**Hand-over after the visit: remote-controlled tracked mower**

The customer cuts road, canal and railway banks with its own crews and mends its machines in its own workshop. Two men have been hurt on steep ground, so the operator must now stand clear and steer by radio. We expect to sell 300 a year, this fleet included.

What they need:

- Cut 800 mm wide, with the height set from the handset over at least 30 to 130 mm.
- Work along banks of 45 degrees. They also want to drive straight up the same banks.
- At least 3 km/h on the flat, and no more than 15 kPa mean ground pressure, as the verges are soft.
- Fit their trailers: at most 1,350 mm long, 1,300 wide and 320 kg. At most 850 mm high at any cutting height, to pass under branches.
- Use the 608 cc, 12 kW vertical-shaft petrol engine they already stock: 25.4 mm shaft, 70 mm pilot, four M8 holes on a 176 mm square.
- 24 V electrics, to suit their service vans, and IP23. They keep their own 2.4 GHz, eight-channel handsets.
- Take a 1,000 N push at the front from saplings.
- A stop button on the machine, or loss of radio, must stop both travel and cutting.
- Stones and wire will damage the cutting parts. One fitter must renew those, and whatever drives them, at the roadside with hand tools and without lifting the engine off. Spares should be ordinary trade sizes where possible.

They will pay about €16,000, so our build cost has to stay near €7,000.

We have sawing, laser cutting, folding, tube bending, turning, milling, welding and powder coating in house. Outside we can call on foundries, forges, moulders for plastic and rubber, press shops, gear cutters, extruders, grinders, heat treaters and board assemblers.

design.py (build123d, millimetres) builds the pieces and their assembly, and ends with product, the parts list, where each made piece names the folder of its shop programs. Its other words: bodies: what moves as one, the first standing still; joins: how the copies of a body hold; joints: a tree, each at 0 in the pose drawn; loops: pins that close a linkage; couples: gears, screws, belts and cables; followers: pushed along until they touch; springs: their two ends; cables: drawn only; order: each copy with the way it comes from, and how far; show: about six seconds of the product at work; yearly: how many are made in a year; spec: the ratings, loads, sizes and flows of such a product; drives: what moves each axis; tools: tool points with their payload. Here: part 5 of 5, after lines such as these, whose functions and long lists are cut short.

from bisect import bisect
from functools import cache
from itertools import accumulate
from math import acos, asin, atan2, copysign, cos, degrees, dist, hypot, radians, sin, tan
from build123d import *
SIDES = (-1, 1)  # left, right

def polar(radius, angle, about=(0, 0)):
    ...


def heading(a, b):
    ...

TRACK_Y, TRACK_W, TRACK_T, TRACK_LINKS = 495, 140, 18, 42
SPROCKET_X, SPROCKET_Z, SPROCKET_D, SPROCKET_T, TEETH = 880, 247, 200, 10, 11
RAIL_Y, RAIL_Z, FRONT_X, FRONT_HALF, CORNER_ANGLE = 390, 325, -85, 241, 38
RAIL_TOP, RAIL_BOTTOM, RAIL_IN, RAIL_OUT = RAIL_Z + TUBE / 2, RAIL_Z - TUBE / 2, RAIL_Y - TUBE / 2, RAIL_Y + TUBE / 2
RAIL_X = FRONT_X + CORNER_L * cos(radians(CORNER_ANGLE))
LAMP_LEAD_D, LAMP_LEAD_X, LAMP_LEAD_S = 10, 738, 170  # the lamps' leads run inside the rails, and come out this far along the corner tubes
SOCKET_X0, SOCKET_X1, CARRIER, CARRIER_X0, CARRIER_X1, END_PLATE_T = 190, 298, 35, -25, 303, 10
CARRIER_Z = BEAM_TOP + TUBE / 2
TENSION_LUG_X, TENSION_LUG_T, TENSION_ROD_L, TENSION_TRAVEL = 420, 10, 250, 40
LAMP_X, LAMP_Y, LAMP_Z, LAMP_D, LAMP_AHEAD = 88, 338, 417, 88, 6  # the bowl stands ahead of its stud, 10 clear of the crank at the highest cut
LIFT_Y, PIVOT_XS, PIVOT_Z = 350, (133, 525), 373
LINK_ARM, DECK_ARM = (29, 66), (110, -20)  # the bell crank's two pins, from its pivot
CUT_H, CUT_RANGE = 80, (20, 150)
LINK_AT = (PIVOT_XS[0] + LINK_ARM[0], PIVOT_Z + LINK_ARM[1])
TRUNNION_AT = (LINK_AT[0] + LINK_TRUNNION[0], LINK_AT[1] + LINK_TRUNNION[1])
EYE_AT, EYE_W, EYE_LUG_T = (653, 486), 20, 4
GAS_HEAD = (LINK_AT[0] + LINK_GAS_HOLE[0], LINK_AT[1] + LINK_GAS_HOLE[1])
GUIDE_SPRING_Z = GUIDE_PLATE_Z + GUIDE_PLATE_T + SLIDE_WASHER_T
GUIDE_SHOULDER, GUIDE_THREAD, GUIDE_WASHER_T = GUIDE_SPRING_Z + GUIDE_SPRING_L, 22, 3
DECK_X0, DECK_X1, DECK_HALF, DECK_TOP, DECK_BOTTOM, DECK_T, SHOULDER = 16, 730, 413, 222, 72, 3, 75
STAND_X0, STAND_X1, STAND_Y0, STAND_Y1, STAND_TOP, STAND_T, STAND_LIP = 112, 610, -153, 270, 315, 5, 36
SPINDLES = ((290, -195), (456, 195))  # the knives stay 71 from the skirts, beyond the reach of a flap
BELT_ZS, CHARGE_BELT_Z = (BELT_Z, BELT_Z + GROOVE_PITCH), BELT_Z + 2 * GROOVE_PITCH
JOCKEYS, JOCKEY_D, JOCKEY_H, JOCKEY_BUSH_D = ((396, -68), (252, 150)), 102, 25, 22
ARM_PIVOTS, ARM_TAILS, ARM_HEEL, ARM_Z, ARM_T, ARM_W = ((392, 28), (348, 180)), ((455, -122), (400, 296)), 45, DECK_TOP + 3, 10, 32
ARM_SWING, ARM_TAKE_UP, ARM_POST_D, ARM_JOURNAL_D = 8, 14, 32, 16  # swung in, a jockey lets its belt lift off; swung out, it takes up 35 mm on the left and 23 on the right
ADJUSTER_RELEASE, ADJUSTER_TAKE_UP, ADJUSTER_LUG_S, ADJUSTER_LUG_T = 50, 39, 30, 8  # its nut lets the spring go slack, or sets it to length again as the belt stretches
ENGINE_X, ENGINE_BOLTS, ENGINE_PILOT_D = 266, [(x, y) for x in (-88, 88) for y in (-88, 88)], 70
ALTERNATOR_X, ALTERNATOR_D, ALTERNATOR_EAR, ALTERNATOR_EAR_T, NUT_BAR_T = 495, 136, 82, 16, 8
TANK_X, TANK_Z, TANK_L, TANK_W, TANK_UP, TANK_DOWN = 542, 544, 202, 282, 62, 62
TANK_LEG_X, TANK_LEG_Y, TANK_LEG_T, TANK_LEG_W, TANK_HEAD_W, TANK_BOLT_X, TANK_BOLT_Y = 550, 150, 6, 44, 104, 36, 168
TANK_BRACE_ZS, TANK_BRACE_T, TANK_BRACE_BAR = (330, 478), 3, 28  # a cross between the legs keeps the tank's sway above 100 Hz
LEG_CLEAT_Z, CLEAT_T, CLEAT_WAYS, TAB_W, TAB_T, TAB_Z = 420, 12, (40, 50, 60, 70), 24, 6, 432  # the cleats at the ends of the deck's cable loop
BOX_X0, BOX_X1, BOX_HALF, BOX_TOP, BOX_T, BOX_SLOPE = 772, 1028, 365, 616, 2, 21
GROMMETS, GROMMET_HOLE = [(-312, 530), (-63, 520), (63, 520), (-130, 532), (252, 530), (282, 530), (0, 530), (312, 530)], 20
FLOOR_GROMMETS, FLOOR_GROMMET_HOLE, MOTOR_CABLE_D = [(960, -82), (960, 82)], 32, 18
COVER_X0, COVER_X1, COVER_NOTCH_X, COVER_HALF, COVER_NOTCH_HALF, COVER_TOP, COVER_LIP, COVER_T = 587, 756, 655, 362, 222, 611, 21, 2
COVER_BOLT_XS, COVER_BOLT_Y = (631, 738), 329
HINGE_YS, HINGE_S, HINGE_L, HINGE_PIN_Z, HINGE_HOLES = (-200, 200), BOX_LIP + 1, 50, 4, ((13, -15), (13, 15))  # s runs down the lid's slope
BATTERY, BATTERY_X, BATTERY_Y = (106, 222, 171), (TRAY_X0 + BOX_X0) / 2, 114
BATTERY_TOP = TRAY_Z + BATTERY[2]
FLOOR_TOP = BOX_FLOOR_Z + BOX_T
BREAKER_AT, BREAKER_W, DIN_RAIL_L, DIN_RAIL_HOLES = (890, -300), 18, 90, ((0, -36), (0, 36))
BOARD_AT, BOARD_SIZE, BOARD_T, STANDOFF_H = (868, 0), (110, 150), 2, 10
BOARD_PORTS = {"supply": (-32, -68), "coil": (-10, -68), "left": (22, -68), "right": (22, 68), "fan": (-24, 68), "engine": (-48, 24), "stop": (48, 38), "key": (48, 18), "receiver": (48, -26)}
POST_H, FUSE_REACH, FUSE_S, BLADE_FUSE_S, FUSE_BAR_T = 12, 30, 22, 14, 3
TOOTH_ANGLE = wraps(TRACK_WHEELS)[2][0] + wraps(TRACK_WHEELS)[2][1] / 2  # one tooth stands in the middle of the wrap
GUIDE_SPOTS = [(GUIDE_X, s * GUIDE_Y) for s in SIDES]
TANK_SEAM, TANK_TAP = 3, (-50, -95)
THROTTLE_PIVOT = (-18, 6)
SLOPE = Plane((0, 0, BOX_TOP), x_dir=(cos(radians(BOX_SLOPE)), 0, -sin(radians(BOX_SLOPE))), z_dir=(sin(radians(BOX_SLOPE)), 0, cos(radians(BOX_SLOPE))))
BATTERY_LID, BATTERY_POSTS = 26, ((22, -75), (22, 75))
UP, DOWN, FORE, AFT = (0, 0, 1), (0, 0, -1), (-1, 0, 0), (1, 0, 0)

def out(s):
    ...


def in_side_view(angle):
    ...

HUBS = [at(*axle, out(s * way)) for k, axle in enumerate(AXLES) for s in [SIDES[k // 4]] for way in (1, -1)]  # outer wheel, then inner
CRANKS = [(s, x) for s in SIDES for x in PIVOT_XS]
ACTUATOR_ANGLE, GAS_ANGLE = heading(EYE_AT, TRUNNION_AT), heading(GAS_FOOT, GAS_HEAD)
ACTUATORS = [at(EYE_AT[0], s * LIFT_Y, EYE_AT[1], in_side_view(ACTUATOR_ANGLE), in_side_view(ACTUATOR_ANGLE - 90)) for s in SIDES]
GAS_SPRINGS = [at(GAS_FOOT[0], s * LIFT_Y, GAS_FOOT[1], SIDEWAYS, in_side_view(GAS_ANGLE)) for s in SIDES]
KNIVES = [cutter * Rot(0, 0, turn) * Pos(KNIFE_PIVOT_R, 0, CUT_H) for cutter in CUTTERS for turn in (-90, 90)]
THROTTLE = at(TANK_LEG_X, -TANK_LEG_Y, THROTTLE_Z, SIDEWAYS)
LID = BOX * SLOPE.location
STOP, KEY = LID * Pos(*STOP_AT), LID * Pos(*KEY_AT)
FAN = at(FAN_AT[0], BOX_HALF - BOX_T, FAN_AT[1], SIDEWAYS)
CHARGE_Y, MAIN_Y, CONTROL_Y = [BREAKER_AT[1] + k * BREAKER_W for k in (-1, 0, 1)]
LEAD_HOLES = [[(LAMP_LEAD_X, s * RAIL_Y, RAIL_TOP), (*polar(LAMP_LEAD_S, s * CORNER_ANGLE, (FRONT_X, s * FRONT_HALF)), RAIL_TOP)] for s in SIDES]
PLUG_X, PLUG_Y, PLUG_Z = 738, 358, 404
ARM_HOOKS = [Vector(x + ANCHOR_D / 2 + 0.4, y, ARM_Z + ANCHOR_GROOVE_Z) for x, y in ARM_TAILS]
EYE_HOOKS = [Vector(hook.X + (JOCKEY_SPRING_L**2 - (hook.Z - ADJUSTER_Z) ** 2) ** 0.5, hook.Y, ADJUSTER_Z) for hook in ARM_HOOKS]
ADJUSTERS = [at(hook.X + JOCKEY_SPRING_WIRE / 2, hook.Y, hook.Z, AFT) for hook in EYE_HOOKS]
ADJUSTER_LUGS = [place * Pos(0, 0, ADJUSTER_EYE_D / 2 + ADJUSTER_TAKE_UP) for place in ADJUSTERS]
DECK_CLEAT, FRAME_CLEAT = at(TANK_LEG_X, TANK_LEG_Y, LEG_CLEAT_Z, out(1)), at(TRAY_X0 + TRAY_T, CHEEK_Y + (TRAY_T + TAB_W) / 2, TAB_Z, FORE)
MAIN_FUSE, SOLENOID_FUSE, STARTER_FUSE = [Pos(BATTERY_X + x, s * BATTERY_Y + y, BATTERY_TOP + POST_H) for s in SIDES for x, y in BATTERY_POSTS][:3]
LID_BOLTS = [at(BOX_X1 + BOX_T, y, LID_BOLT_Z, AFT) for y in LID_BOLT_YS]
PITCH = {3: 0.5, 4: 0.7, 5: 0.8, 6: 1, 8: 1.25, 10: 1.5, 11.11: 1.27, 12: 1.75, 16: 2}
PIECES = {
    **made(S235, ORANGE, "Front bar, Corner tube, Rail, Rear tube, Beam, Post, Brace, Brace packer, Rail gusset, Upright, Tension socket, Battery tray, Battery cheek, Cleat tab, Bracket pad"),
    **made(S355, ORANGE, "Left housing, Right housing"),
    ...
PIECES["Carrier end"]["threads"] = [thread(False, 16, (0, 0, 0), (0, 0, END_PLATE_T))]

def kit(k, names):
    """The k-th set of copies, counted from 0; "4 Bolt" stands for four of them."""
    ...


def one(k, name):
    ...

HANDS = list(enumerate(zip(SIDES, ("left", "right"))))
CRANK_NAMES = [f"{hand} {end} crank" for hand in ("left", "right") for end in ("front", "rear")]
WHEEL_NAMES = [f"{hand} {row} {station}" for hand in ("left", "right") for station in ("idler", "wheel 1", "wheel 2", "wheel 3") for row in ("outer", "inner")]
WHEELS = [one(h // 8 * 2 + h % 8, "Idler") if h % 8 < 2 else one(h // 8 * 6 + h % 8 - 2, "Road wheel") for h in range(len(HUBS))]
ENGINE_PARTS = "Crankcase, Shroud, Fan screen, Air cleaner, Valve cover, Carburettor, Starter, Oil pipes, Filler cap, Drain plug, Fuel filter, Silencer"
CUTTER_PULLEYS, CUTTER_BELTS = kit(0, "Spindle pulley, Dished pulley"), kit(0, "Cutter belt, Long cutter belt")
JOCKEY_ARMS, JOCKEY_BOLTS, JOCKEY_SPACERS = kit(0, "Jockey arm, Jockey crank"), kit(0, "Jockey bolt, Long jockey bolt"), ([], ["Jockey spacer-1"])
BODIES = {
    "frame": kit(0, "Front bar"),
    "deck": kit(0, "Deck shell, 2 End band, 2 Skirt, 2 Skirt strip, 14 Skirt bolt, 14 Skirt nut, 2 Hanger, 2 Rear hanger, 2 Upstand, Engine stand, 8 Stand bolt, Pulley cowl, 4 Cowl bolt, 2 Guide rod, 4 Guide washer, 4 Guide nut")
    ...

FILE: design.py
for k, (s, hand) in HANDS:
    BODIES |= {
        f"{hand} sprocket": kit(k, "Output shaft, Drive key, Sprocket hub, Sprocket, 4 Sprocket bolt, 4 Sprocket nut, Hub washer, Castle nut, Split pin"),
        f"{hand} tensioner": kit(k, "Idler carrier, 2 Idler cheek, Carrier end, Tension rod, Rod lock nut") + kit(4 * k, "Axle sleeve, Axle, 4 Wheel bearing inner, 2 Cap washer, 2 Axle bolt") + [one(2 * k + 1, "Tension nut")],
        f"{hand} tension nut": [one(2 * k, "Tension nut")],
        f"{hand} link": kit(k, "Lift link, Trunnion fork, 2 Link pin, Gas head bolt, Gas head nut") + kit(2 + k, "2 E-clip") + kit(k, "3 Eye spacer")[1:],
        f"{hand} actuator": kit(k, "Actuator body, Actuator motor"),
        f"{hand} ram": kit(k, "Actuator rod, Rod extension, Buffer collar, Trunnion, 2 Trunnion clip, 2 Buffer spring, 3 Buffer washer, Buffer nut"),
        f"{hand} lid bolt": kit(k, "Lid bolt"),
        f"{hand} gas tube": kit(k, "Gas spring tube"),
        f"{hand} gas rod": kit(k, "Gas spring rod"),
        f"{hand} slide washer": kit(k, "Slide washer, Stop sleeve, Guide spring"),
        f"{hand} cutter": kit(k, "Spindle, 2 Spindle bearing inner, 2 Spacer ring, 2 Spindle key, End washer, Pulley bolt, Blade hub, Blade bar, 3 Bar bolt, 2 Knife bush, 2 Knife bolt, 2 Knife nut") + [CUTTER_PULLEYS[k]],
        f"{hand} jockey arm": [JOCKEY_ARMS[k], one(k + 1, "Anchor pin"), *JOCKEY_SPACERS[k], one(k, "Jockey bush"), JOCKEY_BOLTS[k]],
        f"{hand} jockey pulley": kit(k, "Jockey pulley"),
        f"{hand} adjuster": kit(k, "Adjuster bolt"),
        f"{hand} adjuster nut": kit(k, "Adjuster nut"),
    }


def join(how, firsts, seconds):
    """Joins each of the first copies to its share of the second."""
    firsts, seconds = (kit(0, c) if isinstance(c, str) else c for c in (firsts, seconds))
    return [[copy, seconds[i * len(seconds) // len(firsts)], how] for i, copy in enumerate(firsts)]


HOUSINGS, HOOPS, SLEEVES, BRACES = "Left housing, Right housing", "Left hoop, Right hoop", kit(0, "8 Axle sleeve"), kit(0, "4 Brace")
# Frame and deck are each welded in a jig that holds the lugs and hangers on pins
WELDS = [
    ("2 Corner tube", "Front bar"), ("2 Rail", "2 Corner tube"), (HOUSINGS, "2 Rail"), (HOUSINGS, "Rear tube"), ("2 Rail", "Battery tray"), ("3 Battery cheek", "Battery tray"),
    ("2 Brace packer", "2 Rail"), (BRACES[::2], "2 Brace packer"), (BRACES[1::2], "2 Rail"), ("4 Post", "4 Brace"), ("4 Post", "2 Beam"), ("2 Tension socket", "2 Beam"), ("2 Tension lug", "2 Beam"), (SLEEVES[1:4] + SLEEVES[5:], "2 Beam"),
    ("2 Rail gusset", "2 Rail"), ("2 Rail gusset", HOUSINGS), ("2 Rail gusset", BRACES[1::2]),
    ("8 Pivot lug", "2 Rail"), ("2 Upright", "Battery tray"), ("2 Upright", "2 Rail"), ("4 Actuator lug", "2 Upright"), ("2 Guide plate", "2 Rail"), ("2 Lamp plate", "2 Corner tube"),
    (HOOPS, "2 Corner tube"), (HOOPS, "Lower bar"), ("Top bar, Guard plate", "Lower bar"), ("Guard plate", "Top bar"), (HOUSINGS + ", Battery tray, Box floor, Rear plate", "Box shell"),
    ("Front ledge, 2 Side ledge, 2 Bracket pad", "Box shell"), ("Cleat tab", ["Battery cheek-2"]),
    ("2 Carrier end", "2 Idler carrier"), ("4 Idler cheek", "2 Idler carrier"), ("4 Idler cheek", SLEEVES[::4]), (SLEEVES[::4], "2 Idler carrier"),
    ("4 Pivot bush", "4 Bell crank"), ("4 Link bush", "4 Bell crank"), ("2 Trunnion fork", "2 Lift link"),
    ("2 End band, 3 Deck rib, 2 Spindle doubler, 2 Toe bar, 2 Hanger, 2 Rear hanger, 2 Upstand, 2 Arm post, Anchor pin, 2 Adjuster lug", "Deck shell"),
    ("2 Spindle doubler", kit(0, "3 Deck rib")[:2]), ("2 Spindle doubler", kit(0, "3 Deck rib")[1:]), (kit(0, "3 Anchor pin")[1:], JOCKEY_ARMS), ("2 Tank leg", "Tank brace"),
]
JOINS = [
    *[seam for pair in WELDS for seam in join("weld", *pair)],
    *join("press", "32 Wheel bearing outer", WHEELS), *join("snap", "16 Circlip", WHEELS), *join("press", "4 Spindle bearing inner", "2 Spindle"),
    *join("snap", "12 E-clip", "4 Pivot pin, 4 Link pin, 4 Deck pin"), *join("press", "2 Tube plug", "2 Upright"), *join("snap", "Charge breaker, Main breaker, Control breaker", "DIN rail"),
    *join("glue", kit(0, "4 Spindle bearing outer")[::2], "2 Spindle housing"), *join("snap", "4 Trunnion clip", "2 Trunnion"), *join("snap", "8 Grommet", "Box shell"), *join("snap", "2 Floor grommet", "Box floor"),
    *join("press", "4 Cowl nut", "Deck shell"), *join("press", "4 Tank leg nut, 2 Hatch nut", "Engine stand"), *join("press", "2 Lid nut", "Box floor"),
    *join("snap", "Deck plug", "Deck shell"), *join("glue", "Inlet filter", "Box floor"), *join("glue", "2 Corner seal", "Box shell"), *join("glue", "Front seal, 2 Side seal", "Front ledge, 2 Side ledge"), *join("glue", "2 Bay liner", "Battery tray"),
    *join("snap", "4 Lead grommet", [tube for k in range(2) for tube in kit(k, "Rail, Corner tube")]),
]

# ---------------------------------------------------------------- motion


def crank_turn(cut):
    """How far the cranks turn from the pose as drawn to give this height of cut; positive lowers the deck."""
    arm = hypot(*DECK_ARM)
    return heading((0, 0), DECK_ARM) - 90 + degrees(acos((DECK_ARM[1] + cut - CUT_H) / arm))


def stroke(fixed, on_link, cut):
    """The change in length between a pin on the frame and one on the link."""
    x, z = polar(hypot(*LINK_ARM), heading((0, 0), LINK_ARM) - crank_turn(cut))
    return round(dist(fixed, (on_link[0] + x - LINK_ARM[0], on_link[1] + z - LINK_ARM[1])) - dist(fixed, on_link), 1)


def joint(name, kind, on, where, axis, moves=None, **more):
    return {"name": name, "type": kind, "on": on, "moves": moves or name, "at": list(where), "axis": list(axis), **more}


def pin(first, second, s, spot):
    return {"between": [first, second], "at": [spot[0], s * LIFT_Y, spot[1]], "axis": [0, 1, 0]}


def crank_pin(x, arm):
    return (x + arm[0], PIVOT_Z + arm[1])


ACROSS, LID_NORMAL = (0, 1, 0), tuple(SLOPE.z_dir)
LIFT_RANGE = [stroke(EYE_AT, TRUNNION_AT, cut) for cut in CUT_RANGE]
STOP_STROKE, KEY_TURN, THROTTLE_SWING, NUT_TURN = 4, 90, 22, TENSION_TRAVEL * 360 / PITCH[16]
LID_SWING, LID_BOLT_TURN = 150, 10 * 360  # the lid weighs 4 N m at most on its hinges, whose friction of 5 N m holds it at any angle
ADJUSTER_TURN = ADJUSTER_RELEASE * 360 / PITCH[8]
JOINTS = [
    *[joint(name, "hinge", "frame", (x, s * LIFT_Y, PIVOT_Z), ACROSS) for name, (s, x) in zip(CRANK_NAMES, CRANKS)],
    joint("deck", "hinge", CRANK_NAMES[0], (PIVOT_XS[0] + DECK_ARM[0], -LIFT_Y, PIVOT_Z + DECK_ARM[1]), ACROSS),
    joint("engine", "hinge", "deck", (ENGINE_X, 0, STAND_TOP), DOWN, "crankshaft"),  # clockwise from above
    joint("alternator", "hinge", "deck", (ALTERNATOR_X, 0, STAND_TOP), UP),
    joint("throttle", "hinge", "deck", (THROTTLE * Pos(*THROTTLE_PIVOT, 36)).position, ACROSS, range=[-THROTTLE_SWING, THROTTLE_SWING], holds_by=["Throttle lever-1", "Throttle case-1"]),
    joint("lid", "hinge", "frame", (LID * Pos(HINGE_S, 0, HINGE_PIN_Z)).position, (0, -1, 0), range=[0, LID_SWING], after={f"{hand} lid bolt": LID_BOLT_TURN for _, (_, hand) in HANDS}, holds_by=["Lid leaf-1", "Fixed leaf-1"]),
    joint("fan", "hinge", "frame", FAN.position, ACROSS),
    joint("stop button", "slide", "lid", STOP.position, LID_NORMAL, range=[-STOP_STROKE, 0], holds_by=["Stop head-1", "Stop collar-1"]),
    joint("key", "hinge", "lid", KEY.position, LID_NORMAL, range=[0, KEY_TURN], holds_by=["Key barrel-1", "Key bezel-1"]),
]
LOOPS = [pin(CRANK_NAMES[2], "deck", 1, crank_pin(PIVOT_XS[0], DECK_ARM))]
LOOPS += [{**pin("deck", name, s, crank_pin(PIVOT_XS[1], DECK_ARM)), "type": "slot", "along": list(AFT)} for name, s in zip(CRANK_NAMES[1::2], SIDES)]
COUPLES = [{"follows": "alternator", "drive": "engine", "between": ["Alternator rotor-1", "Crank pulley-1"], "belt": "Charge belt-1"}]
FOLLOWERS, DRIVES = [], [{"joint": "engine", "by": ["Crankcase-1", "Crankshaft-1"], "rated": 35, "peak": 40, "speed": 19800}]
SPRINGS = []

for k, (s, hand) in HANDS:
    guide, front, rear = GUIDE_SPOTS[k], *CRANK_NAMES[2 * k:2 * k + 2]
    JOINTS += [
        joint(f"{hand} track", "hinge", "frame", (SPROCKET_X, s * TRACK_Y, SPROCKET_Z), (0, -1, 0), f"{hand} sprocket"),
        # The tensioner also goes 15 forward of where it is drawn, for a stretched track; the track is drawn new
        joint(f"{hand} tensioner", "slide", "frame", (SOCKET_X0, s * TRACK_Y, CARRIER_Z), AFT, range=[0, TENSION_TRAVEL], after={f"{hand} tension nut": NUT_TURN}, holds_by=[one(2 * k, "Tension nut"), one(k, "Tension lug")]),
        joint(f"{hand} tension nut", "screw", f"{hand} tensioner", (TENSION_LUG_X, s * TRACK_Y, CARRIER_Z), FORE, pitch=PITCH[16], range=[0, NUT_TURN]),
        *[joint(WHEEL_NAMES[h], "hinge", f"{hand} tensioner" if h % 8 < 2 else "frame", HUBS[h].position, (0, -1, 0)) for h in range(8 * k, 8 * k + 8)],
        joint(f"{hand} lid bolt", "screw", "frame", LID_BOLTS[k].position, AFT, pitch=PITCH[6], range=[0, LID_BOLT_TURN], comes_out=True),
        joint(f"{hand} link", "hinge", front, (LINK_AT[0], s * LIFT_Y, LINK_AT[1]), ACROSS),
        joint(f"{hand} actuator", "hinge", "frame", ACTUATORS[k].position, ACROSS),
        joint(f"{hand} lift", "slide", f"{hand} actuator", ACTUATORS[k].position, in_side_view(ACTUATOR_ANGLE), f"{hand} ram", range=LIFT_RANGE),
        joint(f"{hand} gas tube", "hinge", "frame", GAS_SPRINGS[k].position, ACROSS),
        joint(f"{hand} gas rod", "slide", f"{hand} gas tube", GAS_SPRINGS[k].position, in_side_view(GAS_ANGLE)),
        joint(f"{hand} slide washer", "slide", "deck", (*guide, GUIDE_SPRING_Z), UP, range=[CUT_H - CUT_RANGE[1] - 1, CUT_H - CUT_RANGE[0] + 1]),
        joint(f"{hand} cutter", "hinge", "deck", (*SPINDLES[k], DECK_TOP), UP),
        # Arm and adjuster also follow a stretching belt, by ARM_TAKE_UP and ADJUSTER_TAKE_UP; the belts are drawn new
        joint(f"{hand} jockey arm", "hinge", "deck", (*ARM_PIVOTS[k], ARM_Z), (0, 0, s), range=[0, ARM_SWING], after={f"{hand} adjuster nut": ADJUSTER_TURN, f"{hand} adjuster": ADJUSTER_RELEASE}),
        joint(f"{hand} jockey pulley", "hinge", f"{hand} jockey arm", (*JOCKEYS[k], BELT_ZS[k]), UP),
        joint(f"{hand} adjuster", "slide", "deck", ADJUSTERS[k].position, FORE, range=[0, ADJUSTER_RELEASE], after={f"{hand} adjuster nut": ADJUSTER_TURN}, holds_by=kit(k, "Adjuster nut, Adjuster lug")),
        joint(f"{hand} adjuster nut", "screw", f"{hand} adjuster", ADJUSTER_LUGS[k].position, AFT, pitch=PITCH[8], range=[0, ADJUSTER_TURN]),
        *[joint(f"knife {n + 1}", "hinge", f"{hand} cutter", KNIVES[n].position, UP, holds_by="load") for n in (2 * k, 2 * k + 1)],
    ]
    LOOPS += [pin(f"{hand} link", rear, s, crank_pin(PIVOT_XS[1], LINK_ARM)), pin(f"{hand} link", f"{hand} ram", s, TRUNNION_AT), pin(f"{hand} link", f"{hand} gas rod", s, GAS_HEAD)]
    COUPLES += [
        {"follows": f"{hand} cutter", "drive": "engine", "between": [CUTTER_PULLEYS[k], "Crank pulley-1"], "belt": CUTTER_BELTS[k]},
        {"follows": f"{hand} jockey pulley", "drive": "engine", "between": [one(k, "Jockey pulley"), "Crank pulley-1"], "belt": CUTTER_BELTS[k]},
        *[{"follows": WHEEL_NAMES[h], "drive": f"{hand} track", "between": [WHEELS[h], one(k, "Sprocket")], "belt": one(k, "Track")} for h in range(8 * k, 8 * k + 8)],
    ]
    FOLLOWERS += [{"joint": f"{hand} slide washer", "between": kit(k, "Slide washer, Guide plate"), "toward": -1}]
    SPRINGS += [
        {"copy": one(k, "Guide spring"), "from": [f"{hand} slide washer", [*guide, GUIDE_SPRING_Z]], "to": ["deck", [*guide, GUIDE_SHOULDER]]},
        {"copy": one(k, "Jockey spring"), "from": [f"{hand} jockey arm", list(ARM_HOOKS[k])], "to": [f"{hand} adjuster", list(EYE_HOOKS[k])]},
    ]
    DRIVES += [
        {"joint": f"{hand} track", "by": kit(k, "Gearbox, Output shaft"), "rated": 92, "peak": 200, "speed": 562, "brake": True},
        {"joint": f"{hand} lift", "by": kit(k, "Actuator body, Actuator rod"), "rated": 2000, "peak": 2000, "speed": 6, "brake": True},
    ]

# ---------------------------------------------------------------- order of assembly


def put(copies, way=UP, travel=60, **more):
    return {"put": kit(0, copies) if isinstance(copies, str) else copies, "from": list(way), "travel": travel, **more}


def stack(copies, way=UP, travel=60):
    """One after another, from the same side."""
    return [put([copy], way, travel) for copy in (kit(0, copies) if isinstance(copies, str) else copies)]


def weave(copies, *moves):
    return {"put": copies, "path": [list(move) for move in moves]}


def first(copies):
    return {"put": kit(0, copies) if isinstance(copies, str) else copies}


def group(name, steps, way=UP, travel=100):
    return [{"group": name, "steps": steps}, put(["@" + name], way, travel)]


def wound(copies):
    return {"put": kit(0, copies), "in_place": "wound"}


def back(way):
    return tuple(-v for v in way)


def wheel_steps(h):
    way = tuple(Plane(HUBS[h]).z_dir)
    bearings = [put(kit(2 * h + i, "Wheel bearing inner, Wheel bearing outer"), way, 50) for i in range(2)]
    return [*group(WHEEL_NAMES[h], [first([WHEELS[h]]), *bearings, put(kit(h, "Circlip"), way, 20)], way, 50), *stack(kit(h, "Cap washer, Axle bolt"), way, 30)]


def running_gear_steps(k, s, hand):
    sprocket = [first(kit(k, "Sprocket hub")), put(kit(k, "Sprocket"), out(-s)), put(kit(k, "4 Sprocket bolt"), out(s)), put(kit(k, "4 Sprocket nut"), out(-s))]
    carrier = [first(kit(k, "Idler carrier")), put(kit(4 * k, "Axle sleeve"), DOWN), *[put(kit(2 * k + i, "Idler cheek"), out(u), 20) for i, u in enumerate(SIDES)],
               *stack(kit(k, "Carrier end, Tension rod, Rod lock nut") + [one(2 * k, "Tension nut")], AFT, TENSION_ROD_L + 10)]
    return [
        weave(kit(k, "Gearbox, Track motor, Output shaft"), (0, -135 * s, 0), (0, 0, -350)),
        put(kit(k, "4 Gearbox bolt"), out(s), 40), put(kit(k, "Drive key"), in_side_view(TOOTH_ANGLE), 20),
        *group(f"{hand} sprocket", sprocket, out(s)), *stack(kit(k, "Hub washer, Castle nut"), out(s)), {"put": kit(k, "Split pin"), "in_place": "opened"},
        *group(f"{hand} carrier", carrier, FORE, 400), put([one(2 * k + 1, "Tension nut")], AFT, 130), put(kit(k, "4 Axle"), out(s), 120),
        *[step for h in range(8 * k, 8 * k + 8) for step in wheel_steps(h)],
    ]


def cutter_steps(k, hand):
    bearing = lambda i: kit(2 * k + i, "Spindle bearing inner, Spindle bearing outer")
    spindle = [first(kit(k, "Spindle")), put(bearing(0), DOWN), put(kit(k, "Spindle housing"), UP, 160), put(bearing(1)), put(kit(2 * k, "Spacer ring"), DOWN), put(kit(2 * k + 1, "Spacer ring")), put(kit(k, "2 Spindle key"), AFT, 20)]
    bar = [first(kit(k, "Blade bar")), *[put(kit(k, f"2 Knife{part}"), DOWN) for part in ("", " bush", " bolt")], put(kit(k, "2 Knife nut"))]
    return [
        *group(f"{hand} spindle", spindle, DOWN, 200), put(kit(k, "4 Housing bolt")), *stack([CUTTER_PULLEYS[k], *kit(k, "End washer, Pulley bolt")]), put(kit(k, "Blade hub"), DOWN),
        *group(f"{hand} blade", bar, DOWN), put(kit(k, "3 Bar bolt"), DOWN),
    ]


def jockey_steps(k, hand):
    arm = [first([JOCKEY_ARMS[k]]), *stack([one(k + 1, "Anchor pin"), *JOCKEY_SPACERS[k]]), put(kit(k, "Jockey bush, Jockey pulley")), put([JOCKEY_BOLTS[k]])]
    return [*group(f"{hand} jockey", arm), *stack(kit(k, "Arm washer, Arm bolt")), put(kit(k, "Adjuster bolt"), FORE, 85), put(kit(k, "Adjuster nut"), AFT, 70), put(kit(k, "Jockey spring"))]


def lift_steps(k, s, hand):
    ahead, spacers, springs, washers = in_side_view(ACTUATOR_ANGLE), kit(k, "3 Eye spacer"), kit(k, "2 Buffer spring"), kit(k, "3 Buffer washer")
    cage = [first(kit(k, "Rod extension")), *stack([washers[0], springs[0], one(k, "Buffer collar")], back(ahead), 110)]
    ram = [first(kit(k, "Actuator body, Actuator motor, Actuator rod")), *group(f"{hand} buffer", cage, ahead, 40)]
    link = [first(kit(k, "Lift link")), put(kit(k, "Trunnion fork")), put(kit(k, "Trunnion"), out(s)), *[put(kit(2 * k + i, "Trunnion clip"), out(u), 10) for i, u in enumerate(SIDES)],
            *group(f"{hand} ram", ram, back(ahead), 320), *stack([washers[1], springs[1], washers[2], one(k, "Buffer nut")], ahead, 80)]
    return [
        *[step for c in (2 * k, 2 * k + 1) for step in ({"group": CRANK_NAMES[c], "steps": [first(kit(c, "Bell crank")), put(kit(c, "Pivot bush, Link bush"), out(s))]}, weave(["@" + CRANK_NAMES[c]], (0, 0, 60), (-30, 0, 0), (0, 0, 250)))],
        put(kit(k, "2 Pivot pin"), out(s), 90), weave(kit(k, "2 Deck pin"), (0, 23 * s, 0), (0, 0, 40), (-30, 0, 0), (0, 0, 300)), put(kit(k, "2 E-clip") + kit(4 + k, "2 E-clip"), AFT, 16),
        *stack(kit(k, "Slide washer, Stop sleeve, Guide spring, Guide washer") + [one(2 + k, "Guide nut")], UP, 140),
        put(kit(k, "Gas spring tube, Gas spring rod"), UP, 150), put([spacers[0]]), put(kit(k, "Gas jam nut")), put(kit(k, "Gas foot bolt"), out(-s), 50),
        weave(kit(k, "Gas foot nut"), (0, 13 * s, 0), (0, 0, 60)),
        *group(f"{hand} link", link, UP, 200), put(kit(k, "2 Link pin"), out(s)), put(kit(2 + k, "2 E-clip"), AFT, 16),
        put(spacers[1:], DOWN, 25), put(kit(k, "Gas head bolt, Eye bolt"), out(s)), put(kit(k, "Gas head nut, Eye nut"), out(-s), 20),
    ]


FRAME_STEPS = [
    first("Front bar"), put("2 Corner tube"), put("2 Rail"), put("Battery tray"), put("Left housing", out(-1)), put("Right housing", out(1)), put("Rear tube", DOWN, 200),
    put("2 Brace packer", DOWN), put("4 Brace", DOWN), put("2 Rail gusset", DOWN), put("4 Post", DOWN), put("2 Beam", DOWN, 100), put(SLEEVES[1:4] + SLEEVES[5:], DOWN), put("2 Tension socket, 2 Tension lug"),
    put("8 Pivot lug, 2 Lamp plate"), put("2 Upright, 3 Battery cheek"), put("4 Actuator lug", FORE), put("2 Guide plate", DOWN),
    put("Left hoop", out(-1)), put("Right hoop", out(1)), put("Lower bar", FORE), put("Top bar"), put("Guard plate", FORE),
    *group("box", [first("Box shell"), put("2 Bracket pad", AFT), put("Front ledge", DOWN, 280), put("2 Side ledge", LID_NORMAL)], UP, 120),
    *group("box floor", [first("Box floor"), put("2 Lid nut", FORE, 20)], AFT, 280), put("Rear plate", AFT), put("Cleat tab", out(1), 30), put("2 Tube plug"),
]
POWER_STEPS = [
    first("Engine stand"), put("4 Tank leg nut, 2 Hatch nut", DOWN, 20), put(ENGINE_PARTS + ", Crankshaft", UP, 120), put("4 Engine bolt", DOWN), put("Crank key", AFT, 20), *stack(["Crank pulley-1", "End washer-3", "Crank bolt-1"], DOWN, 80),
    put("Alternator case, Alternator rotor", UP, 80), weave(["Nut bar-1"], (0, 0, -1), (56, 0, 0), (0, 0, -120)), put("2 Alternator bolt", UP, 35), wound("Charge belt"),
    *group("tank stand", [first("Tank brace"), put("2 Tank leg", FORE)], UP, 160), put("4 Tank leg bolt"), put("Cable cleat", out(1)), put("Cleat bolt", out(1)), put("Tank, Tank cap, Fuel gauge", UP, 120), put("4 Tank bolt"),
    put("Throttle case, Throttle lever, Throttle knob", out(-1)), put("2 Throttle bolt", out(-1)),
]
DECK_STEPS = [
    first("Deck shell"), put("4 Cowl nut", DOWN, 20), put("3 Deck rib", DOWN, 160), put(kit(0, "2 Spindle doubler") + ["Upstand-2"], DOWN, 160), put("2 Toe bar", DOWN), put(["End band-1"], FORE), put(["End band-2"], AFT),
    put("2 Hanger, 2 Rear hanger, Upstand, 2 Arm post, Anchor pin, 2 Adjuster lug"), put("2 Guide rod"), put(kit(1, "2 Guide washer"), DOWN), put("2 Guide nut", DOWN),
    *[step for k, (_, hand) in HANDS for step in cutter_steps(k, hand) + jockey_steps(k, hand)],
    *group("power unit", POWER_STEPS, UP, 150), put(kit(0, "4 Stand bolt"), FORE), put(kit(1, "4 Stand bolt"), UP, 25), wound("Long cutter belt"), wound("Cutter belt"), put("Deck plug", DOWN, 20),
    put("Pulley cowl", UP, 60), put("4 Cowl bolt"), put("Hatch cover", UP, 100), put("2 Hatch bolt", UP, 25),
    *[put(kit(k, name), way) for k, way in enumerate((FORE, AFT)) for name in ("Skirt", "Skirt strip", "7 Skirt bolt")],
    *[weave(kit(k, "7 Skirt nut"), (-40 * s, 0, 0), (0, 0, -200)) for k, s in enumerate(SIDES)],
]
LID_STEPS = [
    first("Box lid"), put("Stop collar, Stop head, Key bezel, Key barrel", LID_NORMAL), put("Stop nut, Key nut", back(LID_NORMAL)), put("Stop contacts, Key contacts", back(LID_NORMAL)),
]
ELECTRIC_STEPS = [
    *[weave(kit(k, "Corner seal"), (0, -70 * s, 0), (0, 0, -45), (80, 0, 0), (0, 0, 150)) for k, s in enumerate(SIDES)],
    put("8 Grommet", FORE, 12), put("2 Floor grommet, 4 Lead grommet, Inlet filter", UP, 12), put("Contactor", AFT), put("2 Contactor screw", FORE, 20), put("2 Contactor nut", AFT, 20),
    weave(kit(0, "Fan frame, Fan rotor"), (0, -30, 0), (70, 0, 0), (0, 0, 160)), put("Fan louvre", out(1)), put("4 Fan screw", out(1)), weave(kit(0, "4 Fan nut"), (0, -20, 0), (70, 0, 0), (0, 0, 200)),
    *group("breakers", [first("DIN rail"), *stack("Charge breaker, Main breaker, Control breaker")], UP, 180), put("Terminal block, Motor controller, Receiver, Tilt sensor, 6 Standoff", UP, 180), put("12 Floor screw", UP, 30),
    put("6 Board screw", DOWN, 20), put("Relay board", UP, 180), put(kit(1, "6 Board screw"), UP, 20),
    put("2 Cover bracket"), put("4 Bracket bolt", FORE, 25), put(["Cable cleat-2"], FORE, 20), put(["Cleat bolt-2"], FORE, 25),
    weave(["Front seal-1"], SLOPE.x_dir * 14, SLOPE.z_dir * 40), put("2 Side seal", LID_NORMAL),
    *group("lid", LID_STEPS, LID_NORMAL), put("2 Fixed leaf, 2 Lid leaf", LID_NORMAL), put("8 Hinge screw", LID_NORMAL), put("2 Lid bolt", AFT),
    put("2 Bay liner", UP, 320), put("2 Battery case, 2 Battery top", UP, 320), put("Battery strap"), put("2 Strap rod", UP, 220), put("2 Strap dome nut"), weave(kit(0, "2 Strap nut"), (0, 0, -20), (100, 0, 0), (0, 0, -300)),
    put(["Harness plug-1"], out(-1), 90), put(["Harness plug-2"], out(1), 90), put("Starter fuse, Main fuse, Solenoid fuse"), put("3 Fuse bolt"), put("Top cover"), put("4 Cover bolt"),
    put("2 Lamp body, 2 Lamp lens, 2 Lamp foot", UP, 160), put("2 Lamp nut", DOWN, 50),
]
ORDER = [
    *FRAME_STEPS, *[step for k, (s, hand) in HANDS for step in running_gear_steps(k, s, hand)], *group("deck", DECK_STEPS, DOWN, 700),
    *[step for k, (s, hand) in HANDS for step in lift_steps(k, s, hand)], wound("2 Track"),  # looped on from the side with the idler drawn back and the outer wheels off
    *ELECTRIC_STEPS,
]

# A cable of several cores is drawn as one round cable, without its lugs, terminal bolts, boots and ties
# Single cores: 10 across is 25 mm2, 8 is 16 mm2, 4 is 4 mm2, 3 is 1 mm2. Every fuse or breaker stands at the supply's end of the wire that it guards.
# 24 V rail: two 12 V 40 Ah batteries in series, 200 A peak, fused 175 A on the post, charged by the 28 V 70 A alternator through the 80 A breaker.
#   Through the 125 A breaker and the contactor it feeds the motor controller: one cable to each track motor, with three 10 mm2 phases (50 A, 100 A peak), Hall sensors and brake (24 V 0.8 A).
#   Through the 20 A breaker, the distribution block, 2 x 2.5 mm2 and the board's 15 A fuse it feeds the relay board: each side's 4 x 1.5 mm2 loom to its lift actuator (4 A, two reversing relays)
#   and lamp (0.5 A, one relay, fused 2 A), and the fan (0.1 A).
#   Stop button and key switch, fused 2 A, lie in series with a relay that holds itself, and that feeds the microcontroller, the receiver and the coils of the contactor and of all relays.
#   Either one cuts the drives and lets the run relay fall, which earths the magneto; nothing runs again until the key is turned on to "arm".
# 12 V rail: the lower battery, 120 A, through the 150 A fuse to the starter; through the 5 A fuse on the post and the board to its solenoid (3 A). The magneto's stop wire also goes to the board.
# 5 V rail: the board's regulator, 0.3 A, to its microcontroller and the receiver, which sends the track commands to the motor controller.
#   The motor controller feeds the tilt sensor from a 5 V output of its own, and reads it.


def cable(d, *stops, finish="black rubber"):
    """Stops are points, or (point, direction); a name among them changes the body. Where no direction is given the cable runs midway between the ways from the last point and to the next."""
    body, points = "frame", []
    for stop in stops:
        if isinstance(stop, str):
            body = stop
        else:
            points.append((body, Vector(stop[0]), Vector(stop[1])) if len(stop) == 2 else (body, Vector(stop), None))
    ways = [way or (spot - points[i - 1][1]).normalized() + (points[i + 1][1] - spot).normalized() for i, (_, spot, way) in enumerate(points)]
    return {"d": d, "finish": finish, "through": [[body, [round(v, 1) for v in spot], [round(v, 3) for v in way.normalized()]] for (body, spot, _), way in zip(points, ways)]}


def port(name, way=UP, shift=0):
    return ((BOARD_AT[0] + BOARD_PORTS[name][0] + shift, BOARD_AT[1] + BOARD_PORTS[name][1], FLOOR_TOP + STANDOFF_H + BOARD_T), way)


def through_wall(k, way=AFT):
    return ((BOX_X0 + BOX_T / 2, *GROMMETS[k]), way)


def deck_loop(i):
    """The i-th of the cables that hang in a loop between the cleats on the deck and on the frame."""
    low, high = [[tuple((cleat * Pos(way, 0, z)).position) for z in (0, CLEAT_T)] for cleat, way in ((DECK_CLEAT, CLEAT_WAYS[i]), (FRAME_CLEAT, CLEAT_WAYS[3 - i]))]
    return [(low[0], RIGHT), (low[1], RIGHT), ((574 + 10 * i, 262 - 8 * i, 378), (0.2, 1, 0.1)), "frame", (high[1], AFT), (high[0], AFT)]


def through_brace(y, z):
    return ((TANK_LEG_X + (TANK_LEG_W + TANK_BRACE_T) / 2, y, z), (1, 0.5, 0))


def from_fuse(place, size=FUSE_S):
    return (place * Pos(-FUSE_REACH, FUSE_S / 2, size / 2)).position.to_tuple()


def breaker_link(source, load):
    return cable(8, ((BREAKER_OUT, source, BREAKER_Z), UP), ((BREAKER_OUT, source, 504), UP), ((BREAKER_AT[0], (source + load) / 2, 536), (-1, 0.3, 0)), ((BREAKER_IN, load, 504), DOWN), ((BREAKER_IN, load, BREAKER_Z), DOWN), finish=RED)


LEFT, RIGHT, RED = out(-1), out(1), "#b01818 rubber"
POST_X, POST_Z = BATTERY_X + BATTERY_POSTS[0][0], BATTERY_TOP + 7
OUTER_POST, INNER_POST = BATTERY_Y + BATTERY_POSTS[1][1], BATTERY_Y + BATTERY_POSTS[0][1]
BREAKER_IN, BREAKER_OUT, BREAKER_Z = BREAKER_AT[0] - 31, BREAKER_AT[0] + 31, FLOOR_TOP + 46
STUD_Z, BLOCK_Z = FLOOR_TOP + 53, FLOOR_TOP + 26
CABLES = [
    cable(10, ((POST_X, 10 - INNER_POST, POST_Z), RIGHT), ((POST_X, INNER_POST - 10, POST_Z), RIGHT)),
    cable(10, (from_fuse(MAIN_FUSE), RIGHT), ((730, -104, 524), (0.3, 1, 0)), through_wall(1), ((812, -102, 520), (0.3, -1, 0)), (845, -200, 522), ((BREAKER_IN, MAIN_Y + 38, 526), LEFT), ((BREAKER_IN, MAIN_Y, BREAKER_Z), DOWN)),
    cable(10, ((BREAKER_OUT, MAIN_Y, BREAKER_Z), UP), ((878, -284, 550), (-1, 0.3, 0.2)), ((808, -264, 553), FORE), finish=RED),
    cable(10, ((808, -236, 553), AFT), ((868, -175, 545), RIGHT), (872, -40, 528), (850, 80, 505), ((826, 151, 493), RIGHT), finish=RED),
    cable(10, ((POST_X, OUTER_POST - 10, POST_Z), LEFT), ((POST_X, 98, 516), LEFT), through_wall(2), ((808, 100, 522), RIGHT), ((826, 144, 530), RIGHT), ((826, 181, STUD_Z), DOWN)),
    cable(MOTOR_CABLE_D, ((914, 157, STUD_Z + 4), (0.4, -1, 0)), ((938, 80, 512), (0.2, -1, 0.1)), ((960, -20, 510), LEFT), ((*FLOOR_GROMMETS[0], 448), DOWN), ((*FLOOR_GROMMETS[0], 434), DOWN), ((906, -145, 346), LEFT)),
    cable(MOTOR_CABLE_D, ((914, 253, STUD_Z + 4), (1, -0.8, 0)), ((960, 144, 510), LEFT), ((*FLOOR_GROMMETS[1], 448), DOWN), ((*FLOOR_GROMMETS[1], 434), DOWN), ((906, 145, 346), RIGHT)),
    cable(8, "deck", ((452, -63, 395), UP), ((426, -30, 440), (-0.3, 1, 0)), ((426, 44, 440), (0.4, 1, 0)), ((500, 94, 428), (1, 0.1, -0.1)), through_brace(108, 418), *deck_loop(0), ((712, 300, 482), (0.5, -0.1, 1)), through_wall(5),
          ((812, 250, 540), LEFT), (800, 100, 545), (800, -90, 545), (826, -200, 568), ((850, -286, 568), (0.3, -1, -0.4)), ((BREAKER_IN, CHARGE_Y, BREAKER_Z), DOWN), finish=RED),
    breaker_link(CHARGE_Y, MAIN_Y),
    breaker_link(MAIN_Y, CONTROL_Y),
    cable(8, "deck", ((388, -112, 401), DOWN), ((406, -80, 368), RIGHT), ((410, 50, 372), RIGHT), ((480, 92, 392), AFT), through_brace(92, 400), *deck_loop(3),
          ((700, 272, 480), (0.15, -0.2, 1)), ((704, 215, 530), LEFT), (from_fuse(STARTER_FUSE), LEFT), finish=RED),
    cable(8, "deck", ((356, 103, 345), (0.6, 0.8, 0)), ((430, 128, 352), AFT), ((510, 102, 374), (1, -0.2, 0.3)), through_brace(108, 394), *deck_loop(2), ((716, 286, 472), (0.5, -0.2, 1)), ((732, 240, 520), LEFT), ((POST_X, OUTER_POST + 10, POST_Z), (0, -1, -0.3))),
    cable(5, "deck", ((398, -94, 450), (0.5, 0.85, 0)), ((410, 40, 452), RIGHT), ((490, 84, 446), (1, 0, -0.3)), through_brace(92, 413), *deck_loop(1), ((728, 294, 462), (0.6, -0.1, 1)), ((748, 264, 514), (0.4, -0.6, 0.8)), through_wall(4), ((796, 225, 520), LEFT), (795, 120, 490), ((812, 50, 486), (0.3, -1, 0)), port("engine", DOWN)),
    cable(3, (from_fuse(SOLENOID_FUSE, BLADE_FUSE_S), RIGHT), ((734, 0, 530), AFT), through_wall(6), ((806, 16, 506), (0.6, 0.4, -1)), port("engine", DOWN, 2), finish=RED),
    cable(4, ((BREAKER_OUT, CONTROL_Y, BREAKER_Z), (0, 0.3, 1)), ((900, -234, 505), (-0.4, 1, 0)), ((880, -198, BLOCK_Z), DOWN), finish=RED),
    cable(4, ((828, 183, STUD_Z), UP), ((852, 160, 514), (0.5, -1, 0)), (868, 100, 530), (886, 40, 520), ((890, -110, 500), LEFT), ((880, -142, BLOCK_Z), DOWN)),
    cable(8, ((860, -162, BLOCK_Z), UP), ((860, -162, 480), UP), ((848, -114, 512), (-0.25, 1, 0)), port("supply", DOWN)),
    cable(3, port("coil"), ((846, -120, 484), LEFT), ((826, -215, 492), (-0.3, -1, 0)), ((808, -240, 492), (-0.3, -0.5, 0.6))),
    cable(3, port("fan"), ((812, 130, 476), RIGHT), ((804, 290, 476), RIGHT), ((814, 338, 476), RIGHT)),
    cable(4, port("stop"), ((960, 40, 496), AFT), ((990, -5, 500), LEFT), ((930, -30, 496), FORE), ((852, 4, 496), (-1, 0.4, 0.1)), "lid", ((STOP * Pos(5, 14, -42)).position.to_tuple(), LID_NORMAL)),
    cable(4, port("key", UP, 4), ((950, 10, 484), (1, -0.4, 0)), ((978, -45, 488), LEFT), ((930, -74, 520), (-1, -0.1, 0.1)), ((846, -88, 516), (-1, -0.5, 0)), "lid", ((KEY * Pos(5, 14, -42)).position.to_tuple(), LID_NORMAL)),
    cable(4, port("receiver"), ((934, -100, 480), (0.3, -1, 0)), ((978, -165, 455), LEFT)),
    cable(4, ((992, -165, 455), RIGHT), (992, 100, 465), ((976, 190, 512), (-1, 0.4, 0.4)), ((920, 200, 526), FORE), ((890, 193, 496), DOWN)),
    cable(4, ((965, 270, 453), FORE), (932, 290, 488), ((900, 268, 516), (-0.7, -0.7, 0)), ((880, 236, 496), DOWN)),
    cable(1.5, ((985, -202, 470), UP), (940, -190, 510), (850, -110, 535), through_wall(3, FORE), (745, -145, 530), ((700, -205, 502), (-0.3, -1, -0.2)), finish="#b8a898 plastic"),
    cable(5, "deck", ((518, -172, 508), FORE), (470, -184, 496), (400, -178, 452), ((358, -128, 432), (-0.7, 0.7, 0))),
    cable(9, "deck", ((TANK_X + TANK_TAP[0] - 5, TANK_TAP[1] - 5, 473), (-1, -1, 0)), ((416, -160, 499), FORE)),
]
for k, (s, hand) in HANDS:
    inside = [((902, -112, 490), LEFT), ((925, -200, 512), (0.3, -1, 0.1)), ((940, -290, 518), LEFT), ((890, -340, 526), FORE)] if s < 0 else [((876, 110, 520), (-0.2, 1, 0.3)), (860, 260, 530), ((810, 312, 530), FORE)]
    CABLES += [
        cable(8, port(hand), *inside, through_wall(-k, FORE), ((PLUG_X + 4, s * 318, 496), DOWN), ((PLUG_X, s * PLUG_Y, PLUG_Z + 24), DOWN)),
        cable(4, ((PLUG_X + 5, s * PLUG_Y, PLUG_Z - 24), DOWN), ((LAMP_LEAD_X, s * RAIL_Y, RAIL_TOP - 2), DOWN), ((LAMP_LEAD_X - 24, s * RAIL_Y, RAIL_Z - 6), FORE), ((RAIL_X + 20, s * RAIL_Y, RAIL_Z - 6), FORE),
              ((*polar(LAMP_LEAD_S + 22, s * CORNER_ANGLE, (FRONT_X, s * FRONT_HALF)), RAIL_Z - 4), (*polar(-1, s * CORNER_ANGLE), 0)), (LEAD_HOLES[k][1], UP), ((LAMP_X - 2, s * (LAMP_Y - 26), LAMP_Z - 35), (0.7, 0, 0.7))),
        cable(5, ((PLUG_X - 5, s * PLUG_Y, PLUG_Z - 24), DOWN), ((728, s * 336, 358), out(-s)), ((720, s * 315, 384), UP), ((718, s * 330, 500), UP), ((690, s * LIFT_Y, 532), FORE), f"{hand} actuator", ((ACTUATORS[k] * Pos(46, 0, 14)).position.to_tuple(), FORE)),
    ]

product = {
    "name": "Remote-controlled tracked mower",
    "yearly": 300,
    "pieces": PIECES,
    "bodies": BODIES,
    "joins": JOINS,
    "joints": JOINTS,
    "loops": LOOPS,
    "couples": COUPLES,
    "followers": FOLLOWERS,
    "springs": SPRINGS,
    "drives": DRIVES,
    "tools": [{"on": "Deck shell-1", "at": [(DECK_X0 + DECK_X1) / 2, 0, CUT_H], "payload_kg": 4.5}],  # the deck's only load is a tank of petrol
    "cables": CABLES,
    "order": ORDER,
    "show": [
        {"move": {"left lift": LIFT_RANGE[1]}, "seconds": 1},
        {"move": {"left lift": LIFT_RANGE[0] * 0.8, "engine": 720}, "seconds": 1.5},
        {"move": {"engine": 3600, "left track": 360, "right track": 360}, "seconds": 2, "steady": True},
        {"move": {"engine": 5760, "left track": 180, "right track": 540}, "seconds": 1.5, "steady": True},
    ],
    "spec": {
        "grams": 255000, "size": [1180, 1145, 665], "volts": 24, "ip": 23,
        "loads": [
            {"on": "Sprocket-1", "newtons": 2600, "way": [-0.8, 0, -0.6]},  # the track's pull at peak torque
            {"on": "Actuator lug-1", "newtons": 2000, "way": [1, 0, 0]},  # an actuator at stall
            {"on": "Deck shell-1", "newtons": 700, "way": [0, 1, 0]},  # across a 45 degree slope
            {"on": "Lower bar-1", "newtons": 1000, "way": [1, 0, 0]},  # against a sapling
            {"on": "Top cover-1", "newtons": 250, "way": [0, 0, -1], "at": [COVER_BOLT_XS[0], -COVER_BOLT_Y, COVER_TOP]},  # a hand leans on it
        ],
    },
}
